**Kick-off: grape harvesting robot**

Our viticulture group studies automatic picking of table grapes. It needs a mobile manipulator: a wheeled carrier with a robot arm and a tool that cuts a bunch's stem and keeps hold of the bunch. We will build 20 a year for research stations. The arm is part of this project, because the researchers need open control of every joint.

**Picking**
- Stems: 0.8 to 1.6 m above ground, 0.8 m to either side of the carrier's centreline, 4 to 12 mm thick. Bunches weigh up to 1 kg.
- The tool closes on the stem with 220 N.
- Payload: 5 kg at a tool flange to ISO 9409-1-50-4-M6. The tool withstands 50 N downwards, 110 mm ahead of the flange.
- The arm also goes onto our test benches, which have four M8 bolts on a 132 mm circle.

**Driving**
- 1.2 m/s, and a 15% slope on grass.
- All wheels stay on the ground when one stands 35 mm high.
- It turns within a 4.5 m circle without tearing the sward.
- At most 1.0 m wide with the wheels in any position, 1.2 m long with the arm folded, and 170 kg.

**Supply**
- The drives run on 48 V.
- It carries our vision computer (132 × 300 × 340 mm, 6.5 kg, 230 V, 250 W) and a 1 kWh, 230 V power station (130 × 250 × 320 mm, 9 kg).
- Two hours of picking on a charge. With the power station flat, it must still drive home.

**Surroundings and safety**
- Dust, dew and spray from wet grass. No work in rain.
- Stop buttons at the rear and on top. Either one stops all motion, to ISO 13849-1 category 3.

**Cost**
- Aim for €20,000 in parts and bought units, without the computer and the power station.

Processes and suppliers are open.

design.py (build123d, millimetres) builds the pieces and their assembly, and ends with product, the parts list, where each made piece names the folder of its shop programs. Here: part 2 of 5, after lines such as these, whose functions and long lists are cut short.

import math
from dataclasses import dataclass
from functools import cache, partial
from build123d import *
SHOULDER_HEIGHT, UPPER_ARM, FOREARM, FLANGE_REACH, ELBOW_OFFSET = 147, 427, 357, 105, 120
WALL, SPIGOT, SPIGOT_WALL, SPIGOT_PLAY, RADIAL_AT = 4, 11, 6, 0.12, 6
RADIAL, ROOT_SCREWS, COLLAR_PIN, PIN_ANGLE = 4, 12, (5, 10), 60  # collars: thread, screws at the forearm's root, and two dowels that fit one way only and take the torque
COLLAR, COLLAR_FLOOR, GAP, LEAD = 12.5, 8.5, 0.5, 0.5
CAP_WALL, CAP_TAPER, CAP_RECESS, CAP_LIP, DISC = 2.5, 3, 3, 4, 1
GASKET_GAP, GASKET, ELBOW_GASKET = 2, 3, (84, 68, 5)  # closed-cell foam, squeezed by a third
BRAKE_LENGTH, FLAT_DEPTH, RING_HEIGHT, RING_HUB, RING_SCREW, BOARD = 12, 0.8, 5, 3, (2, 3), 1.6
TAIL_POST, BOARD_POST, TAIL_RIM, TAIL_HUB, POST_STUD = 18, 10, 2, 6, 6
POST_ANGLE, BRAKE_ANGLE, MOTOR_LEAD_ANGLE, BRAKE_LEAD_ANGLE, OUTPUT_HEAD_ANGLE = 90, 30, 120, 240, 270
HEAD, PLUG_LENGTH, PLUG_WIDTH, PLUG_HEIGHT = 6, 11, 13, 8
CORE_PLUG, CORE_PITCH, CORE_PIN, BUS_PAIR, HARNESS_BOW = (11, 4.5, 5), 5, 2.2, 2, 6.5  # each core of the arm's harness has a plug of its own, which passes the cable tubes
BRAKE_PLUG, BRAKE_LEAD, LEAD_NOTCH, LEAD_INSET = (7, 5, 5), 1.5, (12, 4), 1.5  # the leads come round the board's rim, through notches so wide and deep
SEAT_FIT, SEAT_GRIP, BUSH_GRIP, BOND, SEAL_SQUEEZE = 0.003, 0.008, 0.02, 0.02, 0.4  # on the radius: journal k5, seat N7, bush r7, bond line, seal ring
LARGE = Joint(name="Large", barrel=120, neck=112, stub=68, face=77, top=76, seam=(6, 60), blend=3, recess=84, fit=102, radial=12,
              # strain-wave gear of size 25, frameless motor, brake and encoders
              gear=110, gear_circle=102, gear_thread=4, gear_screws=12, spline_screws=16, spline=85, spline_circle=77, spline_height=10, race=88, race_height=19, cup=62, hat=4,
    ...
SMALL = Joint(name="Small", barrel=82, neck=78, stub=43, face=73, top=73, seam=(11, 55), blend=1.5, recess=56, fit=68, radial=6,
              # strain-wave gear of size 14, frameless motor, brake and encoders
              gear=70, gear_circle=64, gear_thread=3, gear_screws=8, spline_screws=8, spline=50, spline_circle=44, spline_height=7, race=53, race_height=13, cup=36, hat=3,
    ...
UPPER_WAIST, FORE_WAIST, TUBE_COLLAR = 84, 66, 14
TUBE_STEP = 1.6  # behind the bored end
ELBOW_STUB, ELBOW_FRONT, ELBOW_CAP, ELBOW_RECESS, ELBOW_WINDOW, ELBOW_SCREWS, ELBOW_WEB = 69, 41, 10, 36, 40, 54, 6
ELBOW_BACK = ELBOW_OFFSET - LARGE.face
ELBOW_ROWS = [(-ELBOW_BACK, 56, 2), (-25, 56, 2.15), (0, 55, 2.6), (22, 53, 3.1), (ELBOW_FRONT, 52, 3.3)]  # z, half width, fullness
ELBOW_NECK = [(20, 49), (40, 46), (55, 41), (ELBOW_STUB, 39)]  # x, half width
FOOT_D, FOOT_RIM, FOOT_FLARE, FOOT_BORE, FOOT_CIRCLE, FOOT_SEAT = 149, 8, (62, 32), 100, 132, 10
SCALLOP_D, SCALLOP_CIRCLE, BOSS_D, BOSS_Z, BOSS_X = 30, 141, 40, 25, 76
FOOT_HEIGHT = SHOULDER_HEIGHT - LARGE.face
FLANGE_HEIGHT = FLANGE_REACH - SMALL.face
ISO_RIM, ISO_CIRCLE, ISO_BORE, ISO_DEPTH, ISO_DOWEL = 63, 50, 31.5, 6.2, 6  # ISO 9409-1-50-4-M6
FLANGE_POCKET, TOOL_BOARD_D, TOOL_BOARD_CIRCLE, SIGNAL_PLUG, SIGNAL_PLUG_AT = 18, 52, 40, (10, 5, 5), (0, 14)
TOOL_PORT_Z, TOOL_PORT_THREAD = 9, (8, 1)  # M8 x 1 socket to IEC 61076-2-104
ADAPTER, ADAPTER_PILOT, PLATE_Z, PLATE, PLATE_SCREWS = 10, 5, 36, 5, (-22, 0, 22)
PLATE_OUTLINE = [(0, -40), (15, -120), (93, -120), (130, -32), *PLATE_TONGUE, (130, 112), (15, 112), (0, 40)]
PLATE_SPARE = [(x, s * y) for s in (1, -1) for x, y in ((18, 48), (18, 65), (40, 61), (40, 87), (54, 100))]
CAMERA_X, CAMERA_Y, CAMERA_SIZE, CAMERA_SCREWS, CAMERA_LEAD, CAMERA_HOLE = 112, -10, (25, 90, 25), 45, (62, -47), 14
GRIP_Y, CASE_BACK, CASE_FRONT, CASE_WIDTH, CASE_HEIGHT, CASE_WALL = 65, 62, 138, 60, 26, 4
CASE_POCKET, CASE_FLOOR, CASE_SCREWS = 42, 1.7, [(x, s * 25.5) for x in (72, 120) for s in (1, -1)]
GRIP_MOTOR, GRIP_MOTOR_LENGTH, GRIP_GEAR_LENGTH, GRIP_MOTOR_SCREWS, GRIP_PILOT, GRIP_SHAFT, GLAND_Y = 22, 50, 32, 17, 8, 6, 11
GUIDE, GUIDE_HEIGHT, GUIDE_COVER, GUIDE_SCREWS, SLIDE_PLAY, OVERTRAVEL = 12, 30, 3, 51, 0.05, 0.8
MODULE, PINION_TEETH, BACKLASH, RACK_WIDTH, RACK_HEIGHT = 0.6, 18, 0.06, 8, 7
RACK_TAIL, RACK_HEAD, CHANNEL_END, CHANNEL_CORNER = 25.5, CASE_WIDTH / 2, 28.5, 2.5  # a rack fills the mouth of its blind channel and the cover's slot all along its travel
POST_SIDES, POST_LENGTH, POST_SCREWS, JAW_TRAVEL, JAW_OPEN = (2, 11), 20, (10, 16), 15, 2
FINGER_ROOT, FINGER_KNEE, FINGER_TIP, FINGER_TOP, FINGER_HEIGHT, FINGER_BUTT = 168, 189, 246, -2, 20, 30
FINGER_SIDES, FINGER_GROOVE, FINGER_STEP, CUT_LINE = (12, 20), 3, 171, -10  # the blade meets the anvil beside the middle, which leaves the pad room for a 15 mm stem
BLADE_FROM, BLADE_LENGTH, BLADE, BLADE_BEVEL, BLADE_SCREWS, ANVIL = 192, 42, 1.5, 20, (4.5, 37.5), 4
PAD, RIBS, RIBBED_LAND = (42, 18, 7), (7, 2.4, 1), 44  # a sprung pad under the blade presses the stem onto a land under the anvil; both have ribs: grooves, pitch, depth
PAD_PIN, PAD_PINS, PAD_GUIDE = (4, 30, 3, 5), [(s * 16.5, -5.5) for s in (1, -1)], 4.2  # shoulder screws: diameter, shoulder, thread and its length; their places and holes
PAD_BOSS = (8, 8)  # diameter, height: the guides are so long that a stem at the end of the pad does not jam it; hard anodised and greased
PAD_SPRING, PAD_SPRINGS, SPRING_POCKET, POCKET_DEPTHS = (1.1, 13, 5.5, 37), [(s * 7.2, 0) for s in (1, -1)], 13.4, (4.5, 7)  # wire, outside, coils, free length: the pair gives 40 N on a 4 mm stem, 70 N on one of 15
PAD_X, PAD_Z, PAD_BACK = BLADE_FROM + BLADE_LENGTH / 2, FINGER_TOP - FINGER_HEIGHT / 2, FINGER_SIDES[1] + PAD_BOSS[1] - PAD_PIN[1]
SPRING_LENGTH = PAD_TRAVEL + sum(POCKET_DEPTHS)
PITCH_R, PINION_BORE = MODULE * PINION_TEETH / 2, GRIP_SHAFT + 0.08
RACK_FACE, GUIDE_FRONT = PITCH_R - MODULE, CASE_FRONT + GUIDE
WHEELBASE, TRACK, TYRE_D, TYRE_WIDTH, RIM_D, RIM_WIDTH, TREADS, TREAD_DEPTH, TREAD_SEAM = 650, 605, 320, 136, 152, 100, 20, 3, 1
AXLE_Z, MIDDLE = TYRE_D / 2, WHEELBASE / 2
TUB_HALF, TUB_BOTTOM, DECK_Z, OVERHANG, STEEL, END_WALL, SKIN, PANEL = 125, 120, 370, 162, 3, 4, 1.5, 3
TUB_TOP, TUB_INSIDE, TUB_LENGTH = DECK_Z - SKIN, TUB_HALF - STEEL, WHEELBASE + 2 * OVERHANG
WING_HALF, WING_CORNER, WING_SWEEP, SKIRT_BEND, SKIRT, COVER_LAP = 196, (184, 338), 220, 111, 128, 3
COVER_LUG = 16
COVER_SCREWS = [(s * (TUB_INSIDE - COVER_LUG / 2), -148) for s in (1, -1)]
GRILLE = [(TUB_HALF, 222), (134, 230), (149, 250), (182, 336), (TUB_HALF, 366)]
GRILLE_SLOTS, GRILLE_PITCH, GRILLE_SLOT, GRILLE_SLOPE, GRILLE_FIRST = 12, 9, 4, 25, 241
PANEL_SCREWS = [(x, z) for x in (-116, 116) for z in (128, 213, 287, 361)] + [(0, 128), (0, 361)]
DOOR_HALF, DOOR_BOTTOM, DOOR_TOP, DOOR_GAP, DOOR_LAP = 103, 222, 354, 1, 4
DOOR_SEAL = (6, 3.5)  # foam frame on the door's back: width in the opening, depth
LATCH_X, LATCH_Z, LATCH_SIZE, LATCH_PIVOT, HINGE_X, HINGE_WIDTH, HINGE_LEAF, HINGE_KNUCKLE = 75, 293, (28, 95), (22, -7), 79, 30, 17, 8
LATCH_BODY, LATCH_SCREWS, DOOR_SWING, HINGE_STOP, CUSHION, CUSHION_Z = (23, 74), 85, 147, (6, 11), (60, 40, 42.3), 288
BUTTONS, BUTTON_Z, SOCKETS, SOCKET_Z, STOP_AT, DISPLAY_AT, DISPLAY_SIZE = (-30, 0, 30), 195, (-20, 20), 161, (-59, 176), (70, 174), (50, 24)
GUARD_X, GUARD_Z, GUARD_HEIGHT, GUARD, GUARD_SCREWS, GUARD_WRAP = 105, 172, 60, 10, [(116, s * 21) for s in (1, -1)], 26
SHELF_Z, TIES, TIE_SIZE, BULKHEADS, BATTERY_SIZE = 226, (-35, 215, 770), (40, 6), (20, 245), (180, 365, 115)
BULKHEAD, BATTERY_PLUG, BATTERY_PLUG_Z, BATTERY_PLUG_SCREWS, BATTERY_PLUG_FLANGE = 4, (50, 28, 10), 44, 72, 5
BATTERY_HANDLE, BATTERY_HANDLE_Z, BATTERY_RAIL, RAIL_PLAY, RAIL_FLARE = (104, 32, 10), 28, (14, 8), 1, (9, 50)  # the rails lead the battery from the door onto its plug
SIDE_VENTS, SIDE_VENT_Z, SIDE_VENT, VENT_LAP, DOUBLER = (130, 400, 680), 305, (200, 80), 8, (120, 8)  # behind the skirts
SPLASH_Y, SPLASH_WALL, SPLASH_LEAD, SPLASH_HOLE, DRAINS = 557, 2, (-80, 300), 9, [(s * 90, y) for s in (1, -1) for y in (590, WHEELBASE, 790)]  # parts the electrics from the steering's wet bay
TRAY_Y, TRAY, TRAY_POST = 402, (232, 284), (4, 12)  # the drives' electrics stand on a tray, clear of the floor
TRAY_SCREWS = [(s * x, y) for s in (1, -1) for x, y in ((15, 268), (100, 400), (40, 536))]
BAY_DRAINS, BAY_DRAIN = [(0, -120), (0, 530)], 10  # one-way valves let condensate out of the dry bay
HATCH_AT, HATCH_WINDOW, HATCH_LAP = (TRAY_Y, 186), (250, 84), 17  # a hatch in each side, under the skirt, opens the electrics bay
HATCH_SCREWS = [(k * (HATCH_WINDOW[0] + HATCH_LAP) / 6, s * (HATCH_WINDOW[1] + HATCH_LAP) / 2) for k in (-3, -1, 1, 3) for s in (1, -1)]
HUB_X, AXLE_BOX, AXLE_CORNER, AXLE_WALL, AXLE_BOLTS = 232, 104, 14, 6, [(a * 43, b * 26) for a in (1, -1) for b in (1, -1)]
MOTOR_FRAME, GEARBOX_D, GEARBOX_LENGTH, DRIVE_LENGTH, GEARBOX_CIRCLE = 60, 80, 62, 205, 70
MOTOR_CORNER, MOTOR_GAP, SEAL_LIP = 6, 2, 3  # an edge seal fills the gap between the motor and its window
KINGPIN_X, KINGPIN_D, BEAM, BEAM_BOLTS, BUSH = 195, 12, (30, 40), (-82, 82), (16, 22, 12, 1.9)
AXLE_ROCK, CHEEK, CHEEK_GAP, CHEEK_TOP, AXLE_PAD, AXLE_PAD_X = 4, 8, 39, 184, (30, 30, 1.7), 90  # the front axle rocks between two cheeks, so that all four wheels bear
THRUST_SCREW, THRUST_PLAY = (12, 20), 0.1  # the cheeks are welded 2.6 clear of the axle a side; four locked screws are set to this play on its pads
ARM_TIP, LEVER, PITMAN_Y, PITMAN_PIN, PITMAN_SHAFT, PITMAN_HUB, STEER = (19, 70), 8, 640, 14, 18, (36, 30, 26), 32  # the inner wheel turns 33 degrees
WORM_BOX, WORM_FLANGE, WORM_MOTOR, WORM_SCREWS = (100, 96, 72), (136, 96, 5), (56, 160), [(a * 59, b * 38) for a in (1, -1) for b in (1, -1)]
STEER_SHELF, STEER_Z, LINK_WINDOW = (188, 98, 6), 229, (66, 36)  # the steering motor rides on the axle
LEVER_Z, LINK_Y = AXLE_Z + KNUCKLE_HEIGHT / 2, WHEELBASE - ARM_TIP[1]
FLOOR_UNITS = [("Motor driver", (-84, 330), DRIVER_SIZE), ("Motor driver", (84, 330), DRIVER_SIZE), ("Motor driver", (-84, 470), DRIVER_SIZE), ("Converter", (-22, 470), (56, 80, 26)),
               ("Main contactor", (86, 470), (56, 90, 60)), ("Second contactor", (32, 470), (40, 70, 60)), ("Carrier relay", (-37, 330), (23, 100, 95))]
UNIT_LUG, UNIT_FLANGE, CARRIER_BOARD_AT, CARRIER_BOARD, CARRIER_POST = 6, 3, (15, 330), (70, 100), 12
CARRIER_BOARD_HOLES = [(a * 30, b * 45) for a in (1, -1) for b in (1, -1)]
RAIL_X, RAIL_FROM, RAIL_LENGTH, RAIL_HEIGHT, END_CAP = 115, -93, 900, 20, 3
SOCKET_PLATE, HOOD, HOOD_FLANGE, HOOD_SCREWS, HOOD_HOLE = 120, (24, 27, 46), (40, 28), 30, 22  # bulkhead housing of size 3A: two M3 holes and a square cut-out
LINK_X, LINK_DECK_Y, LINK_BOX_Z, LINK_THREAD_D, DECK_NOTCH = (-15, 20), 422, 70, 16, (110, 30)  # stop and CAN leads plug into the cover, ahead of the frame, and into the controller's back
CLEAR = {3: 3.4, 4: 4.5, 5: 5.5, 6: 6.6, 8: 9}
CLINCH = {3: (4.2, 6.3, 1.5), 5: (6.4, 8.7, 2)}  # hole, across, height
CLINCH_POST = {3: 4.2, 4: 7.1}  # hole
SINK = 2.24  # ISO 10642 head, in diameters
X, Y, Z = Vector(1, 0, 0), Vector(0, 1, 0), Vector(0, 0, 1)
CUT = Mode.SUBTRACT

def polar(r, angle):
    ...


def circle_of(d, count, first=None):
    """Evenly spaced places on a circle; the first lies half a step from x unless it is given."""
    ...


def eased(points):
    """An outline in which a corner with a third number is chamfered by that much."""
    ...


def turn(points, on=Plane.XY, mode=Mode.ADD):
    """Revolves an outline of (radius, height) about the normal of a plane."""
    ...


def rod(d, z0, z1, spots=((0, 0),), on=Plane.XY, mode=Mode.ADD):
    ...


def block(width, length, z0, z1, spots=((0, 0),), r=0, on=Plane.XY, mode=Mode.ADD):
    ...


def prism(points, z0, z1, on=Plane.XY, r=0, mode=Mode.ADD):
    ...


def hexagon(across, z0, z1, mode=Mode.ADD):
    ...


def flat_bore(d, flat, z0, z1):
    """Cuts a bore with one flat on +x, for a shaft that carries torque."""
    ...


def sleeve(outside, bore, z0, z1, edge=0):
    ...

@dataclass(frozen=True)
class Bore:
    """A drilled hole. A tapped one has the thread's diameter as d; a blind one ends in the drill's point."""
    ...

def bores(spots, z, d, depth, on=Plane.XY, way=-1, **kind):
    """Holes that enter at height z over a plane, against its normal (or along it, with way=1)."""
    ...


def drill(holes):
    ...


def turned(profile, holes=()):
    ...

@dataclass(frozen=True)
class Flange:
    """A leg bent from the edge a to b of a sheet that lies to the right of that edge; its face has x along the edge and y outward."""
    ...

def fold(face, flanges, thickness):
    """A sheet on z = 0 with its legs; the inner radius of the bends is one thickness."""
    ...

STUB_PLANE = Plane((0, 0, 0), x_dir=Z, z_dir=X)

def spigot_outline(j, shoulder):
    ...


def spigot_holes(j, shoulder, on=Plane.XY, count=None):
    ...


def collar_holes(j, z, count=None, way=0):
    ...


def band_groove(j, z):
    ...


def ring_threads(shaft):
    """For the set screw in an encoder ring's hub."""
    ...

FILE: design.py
def make_motor_ring(j):
    with BuildPart() as ring:
        rod(j.journal + 2 * RING_HUB, 0, RING_HUB)
        rod(j.encoder, RING_HUB, RING_HEIGHT)
        flat_bore(j.journal + 0.02, FLAT_DEPTH, 0, RING_HEIGHT)
        drill(ring_threads(j.journal))
    return ring.part


def make_output_ring(j):
    bore, boss = j.tail_bearing[0] / 2, j.tail - j.tail_bearing[2] - j.tube_end
    return turned([(bore, 0), (bore + RING_HUB, 0), (bore + RING_HUB, RING_HUB), (j.encoder / 2, RING_HUB), (j.encoder / 2, RING_HEIGHT), (bore + 1.3, RING_HEIGHT), (bore + 1.3, boss), (bore, boss)],
                  ring_threads(2 * bore))


def make_read_head(length):
    with BuildPart() as head:
        block(HEAD, HEAD, 0, length, r=1)
    return head.part


def make_plug(length, width, height):
    with BuildPart() as plug:
        block(length, width, 0, height - 1)
        block(length - 2, width / 3, height - 1, height)  # key and latch
    return plug.part


def leads(j):
    """The motor's and the brake's lead: angle round the axis, diameter of a core, size of the plug, radius of its mouth."""
    return {name: (angle, d, size, j.board_d / 2 - LEAD_INSET - 3 * d)
            for name, angle, d, size in (("motor_plug", MOTOR_LEAD_ANGLE, j.phase, j.motor_plug), ("brake_plug", BRAKE_LEAD_ANGLE, BRAKE_LEAD, BRAKE_PLUG))}


def board_spots(j):
    """Places on the drive board, which lies face down: its y runs against the housing's. No plug stands over a read head's pins."""
    flip, half = lambda p: (p[0], -p[1]), CORE_PLUG[0] / 2
    return dict(posts=[flip(p) for p in circle_of(j.post_circle, 3, POST_ANGLE)], stub_plug=(j.lane - j.bend - 2 - half, 0), tube_plug=(-j.head_at - 2.5 - half, 0),
                motor_head=(-j.head_at, 0), output_head=polar(j.head_at, -OUTPUT_HEAD_ANGLE), **{name: polar(mouth - size[0] / 2, -angle) for name, (angle, _, size, mouth) in leads(j).items()})


def core_pins(at):
    return [(at[0], at[1] + side * CORE_PITCH) for side in (-1, 1)]


def make_drive_board(j):
    spots, (pitch, pin) = board_spots(j), j.motor_pins
    with BuildPart() as board:
        rod(j.board_d, 0, BOARD)
        block(j.board_d, j.board_d, 0, BOARD, [(j.board_flat + j.board_d / 2, 0)], mode=CUT)
        rod(j.board_hole, 0, BOARD, mode=CUT)
        rod(LEAD_NOTCH[0], 0, BOARD, [polar((j.board_d + LEAD_NOTCH[0]) / 2 - LEAD_NOTCH[1], -angle) for angle, *_ in leads(j).values()], mode=CUT)
        rod(3.2, 0, BOARD, spots["posts"], mode=CUT)
        rod(CORE_PIN, 0, BOARD, core_pins(spots["stub_plug"]) + core_pins(spots["tube_plug"]), mode=CUT)
        rod(pin, 0, BOARD, [Vector(spots["motor_plug"]) + polar(k * pitch, 90 - MOTOR_LEAD_ANGLE) for k in (-1, 0, 1)], mode=CUT)
    return board.part


# ---------------------------------------------------------------- links
def foot_holes():
    return spigot_holes(LARGE, FOOT_HEIGHT) + bores(circle_of(FOOT_CIRCLE, 4), FOOT_SEAT, CLEAR[8], FOOT_SEAT)


def foot_room(low, high):
    narrow = LARGE.fit / 2 - SPIGOT_WALL
    return [(0, low), (FOOT_BORE / 2, low), (FOOT_BORE / 2, FOOT_HEIGHT - 12), (narrow, FOOT_HEIGHT - 7), (narrow, high), (0, high)]


def foot_flare(low, high):
    with BuildSketch(Plane.XZ) as outline:
        with BuildLine():
            Polyline((LARGE.neck / 2, FOOT_HEIGHT - 2), (LARGE.neck / 2, high), (0, high), (0, low), (FOOT_D / 2, low), (FOOT_D / 2, FOOT_RIM))
            ThreePointArc((FOOT_D / 2, FOOT_RIM), FOOT_FLARE, (LARGE.neck / 2, FOOT_HEIGHT - 2))
        make_face()
    return outline.sketch


BOSS_PLANE = Plane((0, 0, BOSS_Z), x_dir=Z, z_dir=-X)


def boss_outline():
    return [(0, 30), (BOSS_D / 2, 30), (BOSS_D / 2, BOSS_X - 4), (BOSS_D / 2 - 3, BOSS_X - 0.5), (0, BOSS_X)]


def make_foot():
    with BuildPart() as foot:
        revolve(foot_flare(0, FOOT_HEIGHT), Axis.Z)
        turn([(0, FOOT_HEIGHT), *spigot_outline(LARGE, FOOT_HEIGHT)])
        turn(boss_outline(), BOSS_PLANE)
        turn(foot_room(0, FOOT_HEIGHT + SPIGOT), mode=CUT)
        rod(SCALLOP_D, FOOT_SEAT, FOOT_HEIGHT, circle_of(SCALLOP_CIRCLE, 4), mode=CUT)
        drill(foot_holes())
    return foot.part


def make_foot_cover():
    with BuildPart() as cover:  # shuts the foot from below
        rod(FOOT_D, 0, SKIN)
        rod(CLEAR[8], 0, SKIN, circle_of(FOOT_CIRCLE, 4), mode=CUT)
        rod(HOOD_HOLE, 0, SKIN, mode=CUT)
    return cover.part


UPPER_TUBE = (LARGE, UPPER_ARM - 2 * LARGE.stub, UPPER_WAIST)
FORE_TUBE = (SMALL, FOREARM - ELBOW_STUB - SMALL.stub, FORE_WAIST)


def waisted(r, waist, length):
    """Half the section of a body of revolution with straight ends and a hollow arc between them."""
    with BuildSketch(Plane.XZ) as outline:
        with BuildLine():
            Polyline((r, TUBE_COLLAR), (r, 0), (0, 0), (0, length), (r, length), (r, length - TUBE_COLLAR))
            ThreePointArc((r, length - TUBE_COLLAR), (waist, length / 2), (r, TUBE_COLLAR))
        make_face()
    return outline.sketch


def tube_collars(j, length):
    """The holes at a tube's root and at its far end; the wrist's first joint faces against the elbow."""
    return collar_holes(j, RADIAL_AT, max(j.radial, ROOT_SCREWS)), collar_holes(j, length - RADIAL_AT, way=180 * (j is SMALL))


def tube_holes(j, length, waist):
    return sum(tube_collars(j, length), [])


def make_tube(j, length, waist):
    with BuildPart() as tube:
        revolve(waisted(j.neck / 2, waist / 2, length), Axis.Z)
        revolve(waisted(j.fit / 2 - TUBE_STEP, waist / 2 - WALL, length), Axis.Z, mode=CUT)
        for end in (Plane.XY, Plane((0, 0, length), x_dir=X, z_dir=-Z)):
            turn([(0, 0), (j.fit / 2 + LEAD, 0), (j.fit / 2, LEAD), (j.fit / 2, SPIGOT + 1), (0, SPIGOT + 1)], end, CUT)
        for z in (RADIAL_AT, length - RADIAL_AT):
            turn(band_groove(j, z), mode=CUT)
        drill(tube_holes(j, length, waist))
    return tube.part


def squircle(z, half, fullness):
    """A section between circle (fullness 2) and square."""
    points = [(half / (abs(c) ** fullness + abs(s) ** fullness) ** (1 / fullness), c, s) for c, s in circle_of(2, 32, 180)]
    with BuildSketch(Plane.XY.offset(z)) as outline:
        with BuildLine():
            Spline(*[(r * c, r * s) for r, c, s in points], periodic=True)
        make_face()
    return outline.sketch


def elbow_body():
    with BuildPart() as body:
        loft([squircle(*row) for row in ELBOW_ROWS])
        ovals = []
        for x, half in ELBOW_NECK:
            with BuildSketch(Plane.YZ.offset(x)) as oval_section:
                Ellipse(half + 0.01, SMALL.neck / 2)
            ovals.append(oval_section.sketch)
        loft(ovals)
    return body.part


ELBOW_BACK_PLANE = Plane((0, 0, 0), x_dir=X, z_dir=-Z)


def elbow_room():
    rows = [(-ELBOW_BACK + 7, *ELBOW_ROWS[0][1:]), *ELBOW_ROWS[1:-1], (ELBOW_FRONT - ELBOW_WEB, *ELBOW_ROWS[-1][1:])]
    wide, narrow, tip = SMALL.neck / 2 - WALL - 1, SMALL.fit / 2 - SPIGOT_WALL, ELBOW_STUB + SPIGOT
    with BuildPart() as room:
        loft([squircle(z, half - WALL - 0.5, fullness) for z, half, fullness in rows])
        rod(LARGE.fit - 2 * SPIGOT_WALL, 0, ELBOW_BACK + SPIGOT, on=ELBOW_BACK_PLANE)
        rod(ELBOW_WINDOW, 0, ELBOW_FRONT)
        turn([(0, 0), (wide, 0), (wide, ELBOW_STUB - 10), (narrow, ELBOW_STUB - 5), (narrow, tip), (0, tip)], STUB_PLANE)
    return room.part


def elbow_holes():
    return spigot_holes(LARGE, ELBOW_BACK, ELBOW_BACK_PLANE) + spigot_holes(SMALL, ELBOW_STUB, STUB_PLANE, ROOT_SCREWS) + bores(circle_of(ELBOW_SCREWS, 3), ELBOW_FRONT, 3, ELBOW_WEB, tap=True)


def make_elbow():
    with BuildPart() as elbow:
        add(elbow_body())
        turn([(0, ELBOW_BACK), *spigot_outline(LARGE, ELBOW_BACK)], ELBOW_BACK_PLANE)
        turn([(0, ELBOW_STUB), *spigot_outline(SMALL, ELBOW_STUB)], STUB_PLANE)
        add(elbow_room(), mode=CUT)
        drill(elbow_holes())
    return elbow.part


def make_elbow_cap():
    _, half, fullness = ELBOW_ROWS[-1]
    floor = ELBOW_CAP - CAP_RECESS - 1
    with BuildPart() as cap:
        loft([squircle(ELBOW_CAP * math.sin(a), half - 8 * (1 - math.cos(a)), fullness) for a in map(math.radians, (0, 25, 50, 75, 88))])
        loft([squircle(floor, ELBOW_RECESS - 3, fullness + 0.5), squircle(ELBOW_CAP, ELBOW_RECESS + 1, fullness + 0.5)], mode=CUT)
        extrude(squircle(0, half - 5, fullness), amount=floor - CAP_WALL, dir=Z, mode=CUT)
        rod(8, 0, floor - 1, circle_of(ELBOW_SCREWS, 3))
        drill(bores(circle_of(ELBOW_SCREWS, 3), floor, CLEAR[3], floor, sink=SINK * 3))
    return cap.part


def make_elbow_gasket():
    outside, bore, thickness = ELBOW_GASKET
    return turned(sleeve(outside, bore, 0, thickness))


def make_elbow_disc():
    with BuildPart() as disc:
        extrude(squircle(0, ELBOW_RECESS - 3.4, ELBOW_ROWS[-1][2] + 0.5), amount=DISC, dir=Z)
    return disc.part


def tool_flange_profile():
    r, fit, top, pocket = SMALL.neck / 2, (SMALL.fit - SPIGOT_PLAY) / 2, FLANGE_HEIGHT, SMALL.fit / 2 - SPIGOT_WALL
    return [(0, FLANGE_POCKET), (pocket, FLANGE_POCKET), (pocket, -SPIGOT), (fit, -SPIGOT, LEAD), (fit, 0), (r, 0, 0.3), (r, top - 12), (ISO_RIM / 2, top - 6.5), (ISO_RIM / 2, top, 1),
            (ISO_BORE / 2, top, 1), (ISO_BORE / 2, top - ISO_DEPTH), (0, top - ISO_DEPTH)]


def tool_flange_holes():
    return (spigot_holes(SMALL, 0, ELBOW_BACK_PLANE) + bores(circle_of(ISO_CIRCLE, 4), FLANGE_HEIGHT, 6, 8, tap=True, blind=True)
            + bores([(-ISO_CIRCLE / 2, 0)], FLANGE_HEIGHT, ISO_DOWEL, ISO_DEPTH, ream=True, blind=True)
            + bores(circle_of(TOOL_BOARD_CIRCLE, 3, 0), FLANGE_POCKET, 3, POST_STUD + 0.8, way=1, tap=True, blind=True)
            + [Bore(Vector(0, SMALL.neck / 2, TOOL_PORT_Z), -Y, TOOL_PORT_THREAD[0], (SMALL.neck - SMALL.fit) / 2 + SPIGOT_WALL + 0.4, tap=True, fine=TOOL_PORT_THREAD[1])])


def make_tool_flange():
    return turned(tool_flange_profile(), tool_flange_holes())


def make_tool_board():
    with BuildPart() as board:
        rod(TOOL_BOARD_D, 0, BOARD)
        rod(3.2, 0, BOARD, circle_of(TOOL_BOARD_CIRCLE, 3, 0), mode=CUT)
        rod(LEAD_NOTCH[0], 0, BOARD, [(0, -TOOL_BOARD_D / 2)], mode=CUT)  # the port's lead comes round to the open side
        rod(CORE_PIN, 0, BOARD, core_pins((0, 0)), mode=CUT)
    return board.part


def make_tool_port():
    with BuildPart() as port:
        rod(TOOL_PORT_THREAD[0], -10, 0)
        hexagon(10, 0, 3)
        turn(sleeve(8, 5.5, 3, 9))
    return port.part


def make_dowel():
    return turned([(0, 0), (ISO_DOWEL / 2, 0, 0.6), (ISO_DOWEL / 2, 14, 0.6), (0, 14)])


# ---------------------------------------------------------------- tool
def adapter_outline():
    """Seen along the flange's axis, with x up toward the tool plate."""
    r = ISO_RIM / 2
    with BuildSketch() as outline:
        with BuildLine():
            Polyline((0, -r), (PLATE_Z, -r), (PLATE_Z, r), (0, r))
            ThreePointArc((0, r), (-r, 0), (0, -r))
        make_face()
    return outline.sketch


def adapter_holes():
    return (bores(circle_of(ISO_CIRCLE, 4), 0, CLEAR[6], ADAPTER, way=1) + bores([(-ISO_CIRCLE / 2, 0)], 0, ISO_DOWEL + 0.02, ADAPTER, way=1, ream=True)
            + [Bore(Vector(PLATE_Z, y, ADAPTER / 2), -X, 5, 9, tap=True, blind=True) for y in PLATE_SCREWS])


def make_adapter():
    with BuildPart() as adapter:
        extrude(adapter_outline(), amount=ADAPTER)
        turn([(0, -ADAPTER_PILOT), (ISO_BORE / 2 - 0.02, -ADAPTER_PILOT, LEAD), (ISO_BORE / 2 - 0.02, 0), (0, 0)])
        drill(adapter_holes())
    return adapter.part


def camera_spots():
    return [(CAMERA_X, CAMERA_Y + s * CAMERA_SCREWS / 2) for s in (1, -1)]


def tool_plate_holes():
    return (bores([(ADAPTER / 2, y) for y in PLATE_SCREWS], PLATE, CLEAR[5], PLATE) + bores([(x, GRIP_Y + y) for x, y in CASE_SCREWS], PLATE, CLEAR[4], PLATE)
            + bores(camera_spots(), PLATE, CLEAR[3], PLATE) + bores(PLATE_SPARE, PLATE, CLEAR[4], PLATE))


def make_tool_plate():
    with BuildPart() as plate:
        prism([(x - 3 * (x == 0), y) for x, y in PLATE_OUTLINE], 0, PLATE, r=4)
        rod(CAMERA_HOLE, 0, PLATE, [CAMERA_LEAD], mode=CUT)
        drill(tool_plate_holes())
    return plate.part


def camera_threads():
    return bores([(0, s * CAMERA_SCREWS / 2) for s in (1, -1)], 0, 3, 5, way=1, tap=True)


def make_camera():
    depth, width, height = CAMERA_SIZE
    with BuildPart() as camera:
        block(width, height, -depth / 2, depth / 2, [(0, height / 2)], 9, Plane.YZ)
        rod(9, depth / 2 - 1, depth / 2, [(y, height / 2) for y in (-32, -17, 3, 18)], Plane.YZ, CUT)
        drill(camera_threads())
    return camera.part


def case_holes():
    return (bores(CASE_SCREWS, CASE_HEIGHT / 2, 4, 9, tap=True, blind=True) + bores([(s * GUIDE_SCREWS / 2, 0) for s in (1, -1)], CASE_FRONT, 3, 8, Plane.YZ, tap=True, blind=True)
            + bores([(s * GRIP_MOTOR_SCREWS / 2, 0) for s in (1, -1)], CASE_FRONT, CLEAR[3], CASE_WALL, Plane.YZ, sink=SINK * 3) + bores([(0, 0)], CASE_FRONT, GRIP_PILOT, CASE_WALL, Plane.YZ, ream=True)
            + bores([(GLAND_Y, 0)], CASE_BACK, 10, CASE_WALL, Plane.YZ, 1, tap=True))


def make_gripper_case():
    middle, length = (CASE_BACK + CASE_FRONT) / 2, CASE_FRONT - CASE_BACK
    with BuildPart() as case:
        block(length, CASE_WIDTH, -CASE_HEIGHT / 2, CASE_HEIGHT / 2, [(middle, 0)], 2)
        block(length - 2 * CASE_WALL, CASE_POCKET, CASE_FLOOR - CASE_HEIGHT / 2, CASE_HEIGHT / 2, [(middle, 0)], 4.5, mode=CUT)
        drill(case_holes())
    return case.part


def grip_motor_threads():
    return bores([(s * GRIP_MOTOR_SCREWS / 2, 0) for s in (1, -1)], 0, 3, 6, tap=True)


def make_grip_motor():
    return turned([(0, -GRIP_MOTOR_LENGTH), (GRIP_MOTOR / 2 - 1, -GRIP_MOTOR_LENGTH), (GRIP_MOTOR / 2 - 1, -GRIP_GEAR_LENGTH), (GRIP_MOTOR / 2, -GRIP_GEAR_LENGTH), (GRIP_MOTOR / 2, 0), (GRIP_PILOT / 2 - 0.02, 0),
                   (GRIP_PILOT / 2 - 0.02, 3), (GRIP_SHAFT / 2 + 0.02, 3), (GRIP_SHAFT / 2 + 0.02, -8), (0, -8)], grip_motor_threads())


def make_grip_spindle():
    tip = CASE_WALL + GUIDE - 0.5
    with BuildPart() as spindle:
        rod(GRIP_SHAFT, -7.9, tip)
        block(2, GRIP_SHAFT, CASE_WALL + 1, tip, [(GRIP_SHAFT / 2 - 0.5 + 1, 0)], mode=CUT)
    return spindle.part


def make_grip_driver():
    with BuildPart() as driver:
        block(36, 6, 0, 16, r=1)
    return driver.part


def guide_holes():
    return bores([(s * GUIDE_SCREWS / 2, 0) for s in (1, -1)], GUIDE, CLEAR[3], GUIDE) + bores([(0, 0)], GUIDE, 2 * PITCH_R + 2 * MODULE + 1, GUIDE)


def guide_channel():
    """Middle and width of the upper rack's channel, and the height of its floor."""
    return RACK_FACE + RACK_HEIGHT / 2, RACK_HEIGHT + 2 * SLIDE_PLAY, GUIDE - RACK_WIDTH - 2 * SLIDE_PLAY


def channel_outline(side):
    middle, width, _ = guide_channel()
    with BuildSketch() as outline:
        with Locations((side * (CASE_WIDTH / 2 + 3 - CHANNEL_END), side * middle)):
            RectangleRounded(CASE_WIDTH + 6, width, CHANNEL_CORNER)
    return outline.sketch


def make_rack_guide():
    with BuildPart() as guide:
        block(CASE_WIDTH, GUIDE_HEIGHT, 0, GUIDE)
        for side in (1, -1):
            extrude(Plane.XY.offset(guide_channel()[2]) * channel_outline(side), amount=GUIDE, dir=Z, mode=CUT)
        drill(guide_holes())
    return guide.part


def guide_cover_holes():
    return bores([(s * GUIDE_SCREWS / 2, 0) for s in (1, -1)], GUIDE_COVER, CLEAR[3], GUIDE_COVER, sink=SINK * 3)


def make_guide_cover():
    middle, width, _ = guide_channel()
    near, far = POST_SIDES[0] - OVERTRAVEL, POST_SIDES[1] + JAW_TRAVEL + OVERTRAVEL
    with BuildPart() as cover:
        block(CASE_WIDTH, GUIDE_HEIGHT, 0, GUIDE_COVER, r=1)
        block(far - near, width + 0.5, 0, GUIDE_COVER, [(s * (near + far) / 2, s * middle) for s in (1, -1)], mode=CUT)
        drill(guide_cover_holes())
    return cover.part


def make_pinion():
    alpha, tip, root = math.radians(20), PITCH_R + MODULE, PITCH_R - 1.25 * MODULE
    base, involute = PITCH_R * math.cos(alpha), lambda a: math.tan(a) - a
    half = lambda r: math.degrees((math.pi * MODULE / 2 - BACKLASH) / (2 * PITCH_R) + involute(alpha) - involute(math.acos(min(base / r, 1))))
    with BuildPart() as pinion:
        with BuildSketch():
            with BuildLine():
                for k in range(PINION_TEETH):
                    a, b = 360 * k / PINION_TEETH, 360 * (k + 1) / PINION_TEETH
                    for s in (1, -1):
                        Line(polar(root, a + s * half(base)), polar(base, a + s * half(base)))
                        ThreePointArc(*[polar(r, a + s * half(r)) for r in (base, PITCH_R, tip)])
                    ThreePointArc(polar(tip, a - half(tip)), polar(tip, a), polar(tip, a + half(tip)))
                    ThreePointArc(polar(root, a + half(base)), polar(root, (a + b) / 2), polar(root, b - half(base)))
            make_face()
        extrude(amount=RACK_WIDTH - 0.5, dir=Z)
        flat_bore(PINION_BORE, 0.5, 0, RACK_WIDTH)
    return pinion.part


def rack_outline():
    """The rack lies on its back with x along it; the post for the finger reaches toward +y."""
    near, far = POST_SIDES
    return [(-RACK_TAIL, -RACK_WIDTH, LEAD), (RACK_HEAD, -RACK_WIDTH, LEAD), (RACK_HEAD, 0, LEAD), (far, 0), (far, POST_LENGTH, LEAD), (near, POST_LENGTH, LEAD), (near, 0), (-RACK_TAIL, 0, LEAD)]


def rack_gaps():
    step = math.pi * MODULE
    return [step * (k + 0.5) for k in range(-12, 2)]


def rack_holes():
    near, far = POST_SIDES
    return bores([(y, RACK_HEIGHT / 2) for y in POST_SCREWS], far, 3, far - near, Plane.YZ, tap=True)


def make_rack():
    half, slope, line = math.pi * MODULE / 4 + BACKLASH / 2, math.tan(math.radians(20)), RACK_HEIGHT - MODULE
    with BuildPart() as rack:
        prism(rack_outline(), 0, RACK_HEIGHT)
        with BuildSketch(Plane.XZ):
            for x in rack_gaps():
                Polygon(*[(x + s * (half + h * slope), line + h) for s, h in ((-1, MODULE), (-1, -1.25 * MODULE), (1, -1.25 * MODULE), (1, MODULE))], align=None)
        extrude(amount=2 * POST_LENGTH, both=True, mode=CUT)
        drill(rack_holes())
    return rack.part


def finger_outline():
    """Seen from the side: x forward, y up."""
    back, high, low = GUIDE_FRONT + GUIDE_COVER + GAP, FINGER_BUTT / 2, FINGER_TOP - FINGER_HEIGHT
    hollows = [(FINGER_ROOT, -high), (FINGER_KNEE, FINGER_TOP)]
    with BuildSketch() as outline:
        Polygon(*eased([(back, -high), hollows[0], (FINGER_KNEE - 6, low), (FINGER_TIP, low, 3), (FINGER_TIP, FINGER_TOP, 3), hollows[1], (FINGER_ROOT + 2, high), (back, high)]), align=None)
        fillet([v for v in outline.vertices() if any(math.dist((v.X, v.Y), p) < 0.01 for p in hollows)], 6)
    return outline.sketch


def finger_seats(side):
    return [Bore(Vector(GUIDE_FRONT + x, side * FINGER_SIDES[1], side * guide_channel()[0]), -Y * side, CLEAR[3], FINGER_SIDES[1] - POST_SIDES[1]) for x in POST_SCREWS]


def finger_threads(side):
    return bores([(BLADE_FROM + x, side * sum(FINGER_SIDES) / 2) for x in BLADE_SCREWS], FINGER_TOP, 3, 8, tap=True, blind=True)


def jaw_plane(y, way):
    """Across the jaws, at the pad's middle; its normal points that way along y."""
    return Plane((PAD_X, y, PAD_Z), x_dir=X, z_dir=Y * way)


def rib_lanes():
    count, pitch, _ = RIBS
    return [pitch * (k - (count - 1) / 2) for k in range(count)]


def cut_ribs(face, length):
    """V grooves along a face's x, square to the stem."""
    deep = RIBS[2]
    with BuildSketch(Plane(face.origin, x_dir=face.y_dir, z_dir=face.x_dir)) as grooves:
        for y in rib_lanes():
            Polygon((y - deep, 0), (y, -deep), (y + deep, 0), align=None)
    extrude(grooves.sketch, amount=length / 2, both=True, mode=CUT)


def pad_guides():
    inner, outer = FINGER_SIDES
    return bores(PAD_PINS, 0, PAD_GUIDE, outer - inner + PAD_BOSS[1], jaw_plane(inner, -1))


def make_finger(side):
    """side 1 rides on the upper rack and carries the blade and the sprung pad; side -1 on the lower rack, with the anvil and the ribbed land."""
    (inner, outer), seat, across = FINGER_SIDES, POST_SIDES[1], Plane((0, 0, 0), x_dir=X, z_dir=Y * side)
    land = (PAD_X - RIBBED_LAND / 2, PAD_X + RIBBED_LAND / 2)
    steps = [(FINGER_STEP, FINGER_TIP, inner)] if side > 0 else [(FINGER_STEP, land[0], inner), (*land, -CUT_LINE), (land[1], FINGER_TIP, inner)]
    with BuildPart() as finger:
        extrude(Plane.XZ.offset(-side * outer) * finger_outline(), amount=outer - seat + FINGER_GROOVE, dir=-Y * side)
        for x0, x1, face in steps:
            block(x1 - x0, 2 * FINGER_BUTT, 0, face, [((x0 + x1) / 2, 0)], on=across, mode=CUT)
        block(FINGER_STEP - GUIDE_FRONT, RACK_HEIGHT + SLIDE_PLAY, 0, seat, [((FINGER_STEP + GUIDE_FRONT) / 2, -guide_channel()[0])], on=across, mode=CUT)  # hugs the rack's post
        if side > 0:
            rod(PAD_BOSS[0], -PAD_BOSS[1], 0, PAD_PINS, jaw_plane(outer, -1))
            rod(SPRING_POCKET, -POCKET_DEPTHS[1], 0, PAD_SPRINGS, jaw_plane(inner, -1), CUT)
            drill(pad_guides())
        else:
            cut_ribs(jaw_plane(CUT_LINE, 1), RIBBED_LAND + 2)
        drill(finger_seats(side) + finger_threads(side))
    return finger.part


def jaw_insert(thickness, edge):
    """A plate on a finger's top, from its working edge to the finger's outer face."""
    block(BLADE_LENGTH, FINGER_SIDES[1] - edge, 0, thickness, [(BLADE_LENGTH / 2, (FINGER_SIDES[1] + edge) / 2)])
    rod(CLEAR[3], 0, thickness, [(x, sum(FINGER_SIDES) / 2) for x in BLADE_SCREWS], mode=CUT)


def make_blade():
    with BuildPart() as blade:
        jaw_insert(BLADE, CUT_LINE)
        prism([(CUT_LINE, 0), (CUT_LINE + BLADE / math.tan(math.radians(BLADE_BEVEL)), BLADE), (CUT_LINE, BLADE)], 0, BLADE_LENGTH, Plane.YZ, mode=CUT)
    return blade.part


def make_anvil():
    with BuildPart() as anvil:
        jaw_insert(ANVIL, -CUT_LINE)
    return anvil.part


def pad_threads():
    return bores(PAD_PINS, 0, PAD_PIN[2], PAD[2], way=1, tap=True)


def make_pad():
    length, height, thickness = PAD
    with BuildPart() as pad:
        block(length, height, 0, thickness, r=2)
        cut_ribs(Plane.XY.offset(thickness), length + 2)
        rod(SPRING_POCKET, 0, POCKET_DEPTHS[0], PAD_SPRINGS, mode=CUT)
        drill(pad_threads())
    return pad.part


def make_pad_spring():
    wire_d, outside, *_ = PAD_SPRING
    return turned(sleeve(outside, outside - 2 * wire_d, 0, SPRING_LENGTH))


def make_pad_pin():
    d, shoulder, thread_d, length = PAD_PIN
    with BuildPart() as pin:
        turn([(0, -shoulder - length), (thread_d / 2, -shoulder - length, 0.3), (thread_d / 2, -shoulder), (d / 2, -shoulder), (d / 2, 0), (d / 2 + 1.5, 0), (d / 2 + 1.5, 3, 0.3), (0, 3)])
        hexagon(2.5, 1, 3, CUT)
    return pin.part


# ---------------------------------------------------------------- carrier: tub
BODY_LENGTH = TUB_LENGTH - 2 * END_WALL
FLOOR_Z, TRAY_Z = TUB_BOTTOM + STEEL, TUB_BOTTOM + TRAY_POST[1] + STEEL

CARRIER_BOARD_Z = TRAY_Z - STEEL + CARRIER_POST
BEAM_WINDOW = 2 * TUB_HALF * math.tan(math.radians(AXLE_ROCK)) + BEAM[1] / math.cos(math.radians(AXLE_ROCK)) + 0.2  # its edges stop the axle


def unit_spots(at, size):
    return [(at[0], at[1] + s * (size[1] / 2 + UNIT_LUG)) for s in (1, -1)]


def carrier_board_spots():
    return [(CARRIER_BOARD_AT[0] + x, CARRIER_BOARD_AT[1] + y) for x, y in CARRIER_BOARD_HOLES]


def floor_holes():
    return bores(TRAY_SCREWS, STEEL, CLINCH_POST[TRAY_POST[0]], STEEL)


def make_floor():
    with BuildPart() as floor:
        block(2 * TUB_INSIDE, BODY_LENGTH, 0, STEEL, [(0, MIDDLE)])
        rod(14, 0, STEEL, DRAINS, mode=CUT)
        rod(BAY_DRAIN, 0, STEEL, BAY_DRAINS, mode=CUT)
        drill(floor_holes())
    return floor.part


def make_drain_valve():
    r = BAY_DRAIN / 2
    with BuildPart() as valve:  # its lips lie shut
        turn([(0, -STEEL - 7), (1.5, -STEEL - 7), (r - 0.2, -STEEL - 1), (r + 0.5, -STEEL), (r, -STEEL), (r, 0), (r + 1.5, 0), (r + 1.5, 0.6), (r - 1.5, 0.6), (r - 1.5, -STEEL - 1), (0, -STEEL - 6)])
    return valve.part


def make_splash_wall():
    with BuildPart() as wall:
        block(2 * TUB_INSIDE, TUB_TOP - FLOOR_Z, 0, SPLASH_WALL, [(0, (TUB_TOP + FLOOR_Z) / 2)])
        rod(SPLASH_HOLE, 0, SPLASH_WALL, [SPLASH_LEAD], mode=CUT)
    return wall.part


def cheek_holes():
    return bores([(0, AXLE_Z)], CHEEK, KINGPIN_D, CHEEK, ream=True) + bores([(s * AXLE_PAD_X, AXLE_Z) for s in (1, -1)], CHEEK, THRUST_SCREW[0], CHEEK, tap=True)


def make_cheek():
    middle = (CHEEK_TOP + FLOOR_Z) / 2
    with BuildPart() as cheek:
        block(2 * TUB_INSIDE, CHEEK_TOP - FLOOR_Z, 0, CHEEK, [(0, middle)])
        block(46, 34, 0, CHEEK, [(s * 47, middle) for s in (1, -1)], 12, mode=CUT)
        drill(cheek_holes())
    return cheek.part


def make_battery_rail():
    (width, height), (flare, run), length = BATTERY_RAIL, RAIL_FLARE, BULKHEADS[1] + OVERHANG - END_WALL
    with BuildPart() as rail:
        prism([(flare, 0), (width, 0), (width, length), (0, length), (0, run)], 0, height)
    return rail.part


def drive_tray_holes():
    return bores([p for _, at, size in FLOOR_UNITS for p in unit_spots(at, size)], STEEL, 3, STEEL, tap=True) + bores(carrier_board_spots(), STEEL, CLINCH[3][0], STEEL)


def make_drive_tray():
    with BuildPart() as tray:
        block(*TRAY, 0, STEEL, [(0, TRAY_Y)], 8)
        rod(CLEAR[TRAY_POST[0]], 0, STEEL, TRAY_SCREWS, mode=CUT)
        drill(drive_tray_holes())
    return tray.part


def axle_bolt_spots():
    return [(y, AXLE_Z + z) for y, z in AXLE_BOLTS]


def side_nut_spots():
    return [(MIDDLE + s * (TUB_LENGTH / 2 - GUARD_WRAP + GUARD), GUARD_Z) for s in (1, -1)]


def side_holes():
    return bores(side_nut_spots(), STEEL, CLINCH[5][0], STEEL) + bores([(HATCH_AT[0] + y, HATCH_AT[1] + z) for y, z in HATCH_SCREWS], STEEL, 4, STEEL, tap=True)


def doubler_holes():
    return bores(axle_bolt_spots(), DOUBLER[1], 6, DOUBLER[1], tap=True)


def make_doubler():
    high = SHELF_Z - STEEL - FLOOR_Z
    with BuildPart() as doubler:  # leads the rear wheel's moment into floor and shelf
        block(DOUBLER[0], high, 0, DOUBLER[1], [(0, FLOOR_Z + high / 2)])
        block(MOTOR_FRAME + 4, 2 * (MOTOR_FRAME + 4), 0, DOUBLER[1], [(0, AXLE_Z - MOTOR_FRAME / 2 - 2)], 4, mode=CUT)
        drill(doubler_holes())
    return doubler.part


def motor_window(gap, z0, z1, at=(0, 0), mode=Mode.ADD):
    """The wheel motor's square frame, grown by a gap."""
    block(MOTOR_FRAME + 2 * gap, MOTOR_FRAME + 2 * gap, z0, z1, [at], MOTOR_CORNER + gap, mode=mode)


def make_motor_seal():
    with BuildPart() as seal:
        motor_window(MOTOR_GAP, -STEEL, 0)
        motor_window(MOTOR_GAP + SEAL_LIP, 0, 1.5)
        motor_window(-SEAL_SQUEEZE, -STEEL, 1.5, mode=CUT)
    return seal.part


def hatch_blank(thickness):
    block(*(v + 2 * HATCH_LAP for v in HATCH_WINDOW), 0, thickness, r=8)
    rod(CLEAR[4], 0, thickness, HATCH_SCREWS, mode=CUT)


def make_hatch():
    with BuildPart() as hatch:
        hatch_blank(PANEL)
    return hatch.part


def make_hatch_gasket():
    with BuildPart() as gasket:
        hatch_blank(GASKET)
        block(*HATCH_WINDOW, 0, GASKET, r=12, mode=CUT)
    return gasket.part


def make_side():
    with BuildPart() as side:
        block(BODY_LENGTH, TUB_TOP - TUB_BOTTOM, 0, STEEL, [(MIDDLE, (TUB_TOP + TUB_BOTTOM) / 2)])
        block(AXLE_BOX, AXLE_BOX, 0, STEEL, [(0, AXLE_Z)], AXLE_CORNER)  # reaches below the floor and shuts the axle housing's whole end
        motor_window(MOTOR_GAP, 0, STEEL, (0, AXLE_Z), CUT)
        block(*HATCH_WINDOW, 0, STEEL, [HATCH_AT], 12, mode=CUT)
        block(CHEEK_GAP, BEAM_WINDOW, 0, STEEL, [(WHEELBASE, AXLE_Z)], 1.5, mode=CUT)
        block(*LINK_WINDOW, 0, STEEL, [(LINK_Y + 15, LEVER_Z + 14)], 4, mode=CUT)  # for the steering links
        block(*SIDE_VENT, 0, STEEL, [(y, SIDE_VENT_Z) for y in SIDE_VENTS], 20, mode=CUT)
        rod(CLEAR[6] + 0.4, 0, STEEL, axle_bolt_spots(), mode=CUT)
        drill(side_holes())
    return side.part


def guard_spots():
    return [(s * x, GUARD_Z + z) for s in (1, -1) for x, z in GUARD_SCREWS]


def hinge_spots(leaf):
    """leaf -1 is on the panel, 1 on the door."""
    return [(s * HINGE_X + dx, DOOR_BOTTOM + leaf * (HINGE_LEAF / 2 + 2)) for s in (1, -1) for dx in (-HINGE_WIDTH / 4, HINGE_WIDTH / 4)]


def wall_holes():
    return bores(PANEL_SCREWS + guard_spots(), END_WALL, 4, END_WALL, tap=True) + bores(hinge_spots(-1), END_WALL, 3, END_WALL, tap=True)


def grille_slots():
    """Slanted slots in the right-hand ear, as their two ends."""
    rise, inner, slots = math.tan(math.radians(GRILLE_SLOPE)), TUB_HALF + 6, []
    for k in range(GRILLE_SLOTS):
        z, reach = GRILLE_FIRST + k * GRILLE_PITCH, []
        for (x0, z0), (x1, z1) in zip(GRILLE[1:], GRILLE[2:]):
            nx, nz = (z1 - z0) / math.dist((x0, z0), (x1, z1)), (x0 - x1) / math.dist((x0, z0), (x1, z1))
            reach.append((nx * (x0 - inner) + nz * (z0 - z) - 6) / (nx + nz * rise))
        slots.append(((inner, z), (inner + min(reach), z + min(reach) * rise)))
    return slots


def make_end_wall():
    right = [(TUB_HALF, TUB_BOTTOM), *GRILLE, (TUB_HALF - 4, TUB_TOP)]
    with BuildPart() as wall:
        prism(right + [(-x, z) for x, z in right[::-1]], 0, END_WALL)
        block(2 * (DOOR_HALF - DOOR_LAP), DOOR_TOP - DOOR_LAP - SHELF_Z, 0, END_WALL, [(0, (DOOR_TOP - DOOR_LAP + SHELF_Z) / 2)], 3, mode=CUT)
        block(2 * (DOOR_HALF - DOOR_LAP), 64, 0, END_WALL, [(0, BUTTON_Z - 25)], 3, mode=CUT)  # behind the switches
        block(96, 30, 0, END_WALL, [(0, BUTTON_Z)], 3, mode=CUT)
        with BuildSketch():
            for a, b in grille_slots():
                for s in (1, -1):
                    SlotCenterPoint((s * (a[0] + b[0]) / 2, (a[1] + b[1]) / 2), (s * b[0], b[1]), GRILLE_SLOT)
        extrude(amount=END_WALL, dir=Z, mode=CUT)
        drill(wall_holes())
    return wall.part


def make_battery_shelf():
    length = BULKHEADS[1] + BULKHEAD + 5 + OVERHANG - END_WALL
    with BuildPart() as shelf:
        block(2 * TUB_INSIDE, length, 0, STEEL, [(0, END_WALL - OVERHANG + length / 2)])
        block(130, 110, 0, STEEL, [(0, y) for y in (-60, 130)], 12, mode=CUT)
    return shelf.part


def battery_plug_spots(z=0):
    return [(s * BATTERY_PLUG_SCREWS / 2, z) for s in (1, -1)]


def battery_stop_holes():
    return bores(battery_plug_spots(BATTERY_PLUG_Z), BULKHEAD, 3, BULKHEAD, tap=True)


def make_bulkhead(window, holes=()):
    high = TUB_TOP - SHELF_Z
    with BuildPart() as bulkhead:
        block(2 * TUB_INSIDE, high, 0, BULKHEAD, [(0, high / 2)])
        block(window[0], 2 * window[1], 0, BULKHEAD, r=3, mode=CUT)
        if holes:
            drill(holes)
    return bulkhead.part


def shelf_spots():
    return [(x, WHEELBASE - PITMAN_Y) for x in BEAM_BOLTS]


def steering_shelf_holes():
    return bores(WORM_SCREWS, STEER_SHELF[2], 6, STEER_SHELF[2], tap=True)


def make_steering_shelf():
    width, length, thickness = STEER_SHELF
    with BuildPart() as shelf:
        block(width, length, 0, thickness, r=16)
        rod(24, 0, thickness, mode=CUT)
        rod(CLEAR[8], 0, thickness, shelf_spots(), mode=CUT)
        drill(steering_shelf_holes())
    return shelf.part


def tie_holes():
    return bores([(s * RAIL_X, 0) for s in (1, -1)], TIE_SIZE[1], 6, TIE_SIZE[1], tap=True)


def make_tie():
    with BuildPart() as tie:
        block(2 * TUB_INSIDE, TIE_SIZE[0], 0, TIE_SIZE[1])
        drill(tie_holes())
    return tie.part


def cover_lug_holes():
    return bores([(0, 0)], TIE_SIZE[1], 4, TIE_SIZE[1], tap=True)


def make_cover_lug():
    with BuildPart() as lug:
        block(COVER_LUG, COVER_LUG, 0, TIE_SIZE[1])
        drill(cover_lug_holes())
    return lug.part


def outline_of(points):
    with BuildSketch() as face:
        Polygon(*points, align=None)
    return face.sketch


def deck_sockets():
    return [(x, LINK_DECK_Y) for x in LINK_X]


def cover_sheet():
    """The deck, four drooping corner facets and two skirts that tuck under; y is measured from the carrier's middle."""
    end, edge = TUB_LENGTH / 2 + COVER_LAP, WING_HALF - 2 * SKIN
    knee, drop = end - WING_SWEEP, DECK_Z - WING_CORNER[1]
    with BuildSketch() as deck:
        right = [(TUB_HALF, -end), (edge - 4, -knee - 4), (edge - 4, -knee), (edge, -knee), (edge, knee), (edge - 4, knee), (edge - 4, knee + 4), (TUB_HALF, end)]
        Polygon(*right, *[(-x, y) for x, y in right[::-1]], align=None)
        with Locations(*[(s * RAIL_X, y - MIDDLE) for s in (1, -1) for y in TIES]):
            Circle(CLEAR[6] / 2, mode=CUT)
        for spots, d in ((deck_sockets(), LINK_THREAD_D + 0.4), (COVER_SCREWS, CLEAR[4])):
            with Locations(*[(x, y - MIDDLE) for x, y in spots]):
                Circle(d / 2, mode=CUT)
    a, b = Vector(TUB_HALF, end), Vector(edge - 4, knee + 4)
    run, corner = (b - a).normalized(), Vector(WING_CORNER[0] - 1, end) - a
    along, out, length = corner.dot(run), abs(corner.cross(run).Z), (b - a).length
    droop, reach = -math.degrees(math.atan2(drop, out)), math.hypot(drop, out) - SKIN
    facet = [(0, 0), (length, 0), (length, 2), (along, reach), (0, 1)]
    ear = (drop - 2 * SKIN) / math.sin(math.radians(SKIRT_BEND)) + 2
    skirt = outline_of([(0, 0), (2 * knee, 0), (2 * knee, 4), (knee + end, ear), (knee + end, SKIRT), (knee - end, SKIRT), (knee - end, ear), (0, 4)])
    flanges = []
    for s in (1, -1):
        flanges.append(Flange((s * a.X, s * a.Y), (s * b.X, s * b.Y), droop, outline_of(facet)))
        flanges.append(Flange((s * b.X, -s * b.Y), (s * a.X, -s * a.Y), droop, outline_of([(length - x, y) for x, y in facet[::-1]])))
    return deck.sketch, flanges + [Flange((s * edge, s * knee), (s * edge, -s * knee), -SKIRT_BEND, skirt) for s in (1, -1)]


def make_cover():
    with BuildPart() as cover:
        fold(*cover_sheet(), SKIN)
    return cover.part


# ---------------------------------------------------------------- carrier: end panels (x across, y up, z outward)
BUTTON_THREAD, SOCKET_BORE, SOCKET_SCREW, DISPLAY_SCREW = 19, 22, 12, 21


def panel_blank():
    block(2 * TUB_HALF, TUB_TOP - 1 - TUB_BOTTOM, 0, PANEL, [(0, (TUB_TOP - 1 + TUB_BOTTOM) / 2)], 3)
    rod(CLEAR[4], 0, PANEL, PANEL_SCREWS + guard_spots(), mode=CUT)


def socket_spots(x=0, z=0):
    return [(x + s * SOCKET_SCREW, z + s * SOCKET_SCREW) for s in (1, -1)]


def display_spots(x=0, z=0):
    return [(x + s * DISPLAY_SCREW, z) for s in (1, -1)]


def rear_panel_holes():
    return bores([p for x in SOCKETS for p in socket_spots(x, SOCKET_Z)] + display_spots(*DISPLAY_AT), PANEL, 3, PANEL, tap=True)


def make_rear_panel():
    with BuildPart() as panel:
        panel_blank()
        block(2 * (DOOR_HALF + DOOR_GAP), DOOR_TOP - DOOR_BOTTOM + DOOR_GAP + GAP, 0, PANEL, [(0, (DOOR_TOP + DOOR_GAP + DOOR_BOTTOM - GAP) / 2)], 3, mode=CUT)
        rod(BUTTON_THREAD + 0.4, 0, PANEL, [(x, BUTTON_Z) for x in BUTTONS] + [STOP_AT], mode=CUT)
        rod(SOCKET_BORE + 0.5, 0, PANEL, [(x, SOCKET_Z) for x in SOCKETS], mode=CUT)
        block(33, 19, 0, PANEL, [DISPLAY_AT], 1, mode=CUT)
        rod(CLEAR[3], 0, PANEL, hinge_spots(-1), mode=CUT)
        drill(rear_panel_holes())
    return panel.part


def make_front_panel():
    with BuildPart() as panel:
        panel_blank()
    return panel.part


def latch_spots(x=0, z=0):
    return [(x, z + s * LATCH_SCREWS / 2) for s in (1, -1)]


def door_holes():
    return bores(hinge_spots(1) + latch_spots(LATCH_X, LATCH_Z) + latch_spots(-LATCH_X, LATCH_Z), PANEL, 3, PANEL, tap=True)


def make_door():
    with BuildPart() as door:
        block(2 * DOOR_HALF, DOOR_TOP - DOOR_BOTTOM - GAP, 0, PANEL, [(0, (DOOR_TOP + DOOR_BOTTOM + GAP) / 2)], 2)
        block(LATCH_BODY[0] + 0.4, LATCH_BODY[1] + 2, 0, PANEL, [(s * LATCH_X, LATCH_Z - 0.8) for s in (1, -1)], 1, mode=CUT)
        drill(door_holes())
    return door.part


def make_door_gasket():
    wide, high, middle = 2 * (DOOR_HALF - DOOR_LAP), DOOR_TOP - DOOR_LAP - SHELF_Z, (DOOR_TOP - DOOR_LAP + SHELF_Z) / 2
    width, depth = DOOR_SEAL
    with BuildPart() as gasket:  # fills the edge of the end wall's opening; drawn as squeezed by 1 mm a side
        block(wide, high, -depth, 0, [(0, middle)], 3)
        block(wide - 2 * width, high - 2 * width, -depth, 0, [(0, middle)], mode=CUT)
    return gasket.part


def make_hinge_leaf(leaf):
    r, third, axis = HINGE_KNUCKLE / 2, HINGE_WIDTH / 6, Plane.YZ.shift_origin((0, 0, HINGE_KNUCKLE / 2 + 0.2))
    spans = [(-third + 0.1, third - 0.1)] if leaf > 0 else [(-3 * third, -third), (third, 3 * third)]
    with BuildPart() as hinge:
        block(HINGE_WIDTH, HINGE_LEAF - r - 0.5, 0, 3, [(0, leaf * (HINGE_LEAF + r + 0.5) / 2)], 1)
        for x0, x1 in spans:
            rod(HINGE_KNUCKLE, x0, x1, on=axis)
            block(x1 - x0, r + 1, 0, 3, [((x0 + x1) / 2, leaf * (r + 3) / 2)])
        if leaf < 0:  # the lug that the open leaf lies on
            near, far = [tuple(Vector(0, r + 0.2) + Vector(reach, 2.85 - r).rotate(Axis.Z, DOOR_SWING))[:2] for reach in HINGE_STOP]
            prism([(near[0], 1), near, far, (far[0] - 4, 3), (far[0] - 4, 1)], -r, r, Plane.YZ)
        rod(3 + 0.06 * (leaf > 0), -third, third, on=axis, mode=CUT if leaf > 0 else Mode.ADD)
        rod(CLEAR[3], 0, 3, [(x - HINGE_X, z - DOOR_BOTTOM) for x, z in hinge_spots(leaf)[:2]], mode=CUT)
    return hinge.part


def make_latch_case():
    width, length = LATCH_BODY
    with BuildPart() as case:
        block(*LATCH_SIZE, PANEL, PANEL + 2, r=2)
        block(width, length, -11, PANEL, r=1)
        block(17, length - 5, -11, PANEL + 2, mode=CUT)
        block(17, 10, -11, -2.5, [(0, length / 2)], mode=CUT)
        rod(4.06, -width, width, [LATCH_PIVOT], Plane.YZ, CUT)
        drill(bores(latch_spots(), PANEL + 2, CLEAR[3], 2, sink=SINK * 3))
    return case.part


def make_latch_lever():
    (y, z), length, reach = LATCH_PIVOT, LATCH_BODY[1], DOOR_TOP - LATCH_Z
    with BuildPart() as lever:
        prism([(-length / 2 + 9, PANEL - 1), (y - 8, PANEL - 1), (y - 4, z - 3), (y + 4, z - 3), (y + 8, -END_WALL - 3), (reach, -END_WALL - 3), (reach, -END_WALL), (y + 4, -END_WALL), (y + 1, PANEL + 2), (-length / 2 + 9, PANEL + 2)], -8.4, 8.4, Plane.YZ)
        rod(4, -11, 11, [LATCH_PIVOT], Plane.YZ)
    return lever.part


def make_panel_button(stop):
    head = [(11, 0), (11, 5), (7, 5), (7, 12), (15, 12, 1), (15, 22, 4), (0, 24)] if stop else [(11, 0), (11, 2.5, 1), (8, 2.5), (8, 2), (7.5, 2), (7.5, 3.5, 0.5), (0, 3.5)]
    return turned([(0, -30), (8, -30), (8, -14), (BUTTON_THREAD / 2, -14), (BUTTON_THREAD / 2, 0), *head])


def make_panel_nut(d):
    with BuildPart() as nut:
        hexagon(d + 3, 0, 3)
        rod(d, 0, 3, mode=CUT)
    return nut.part


def make_panel_socket(poles, contact, keys):
    with BuildPart() as socket:
        block(31, 32, 0, 4, r=3)
        rod(SOCKET_BORE, -16, 14)
        rod(contact, 6, 14, circle_of(10, poles), mode=CUT)  # under the cap
        rod(3, 6, 14, circle_of(SOCKET_BORE, keys, 90), mode=CUT)
        rod(CLEAR[3], 0, 4, socket_spots(), mode=CUT)
    return socket.part


def make_socket_cap():
    return turned([(0, 14), (SOCKET_BORE / 2, 14), (SOCKET_BORE / 2, 6), (12.5, 6), (12.5, 20), (11, 24, 2), (0, 24)])


def make_display():
    with BuildPart() as display:
        block(*DISPLAY_SIZE, 0, 1.5, r=2)
        block(32, 18, -12, 0)
        block(30, 15, 1, 1.5, mode=CUT)
        rod(CLEAR[3], 0, 1.5, display_spots(), mode=CUT)
    return display.part


def guard_holes():
    return bores(GUARD_SCREWS, PANEL + 4, CLEAR[4], 4) + bores([(0, GUARD - GUARD_WRAP)], TUB_HALF + GUARD, CLEAR[5], GUARD, Plane.YZ)


def make_corner_guard():
    out, face, half = TUB_HALF + GUARD, PANEL + GUARD, GUARD_HEIGHT / 2
    with BuildPart() as guard:
        prism([(GUARD_X, PANEL), (TUB_HALF, PANEL), (TUB_HALF, -GUARD_WRAP), (out, -GUARD_WRAP, 2), (out, face, 5), (GUARD_X, face, 1.5)], -half, half, Plane.XZ)
        prism([(GUARD_X, -half), (out, -half, 5), (out, half, 5), (GUARD_X, half)], -GUARD_WRAP, face, mode=Mode.INTERSECT)
        rod(8.4, PANEL + 4, face, GUARD_SCREWS, mode=CUT)
        drill(guard_holes())
    return guard.part


def make_box(width, length, height, r=3):
    with BuildPart() as box:
        block(width, length, 0, height, r=r)
    return box.part
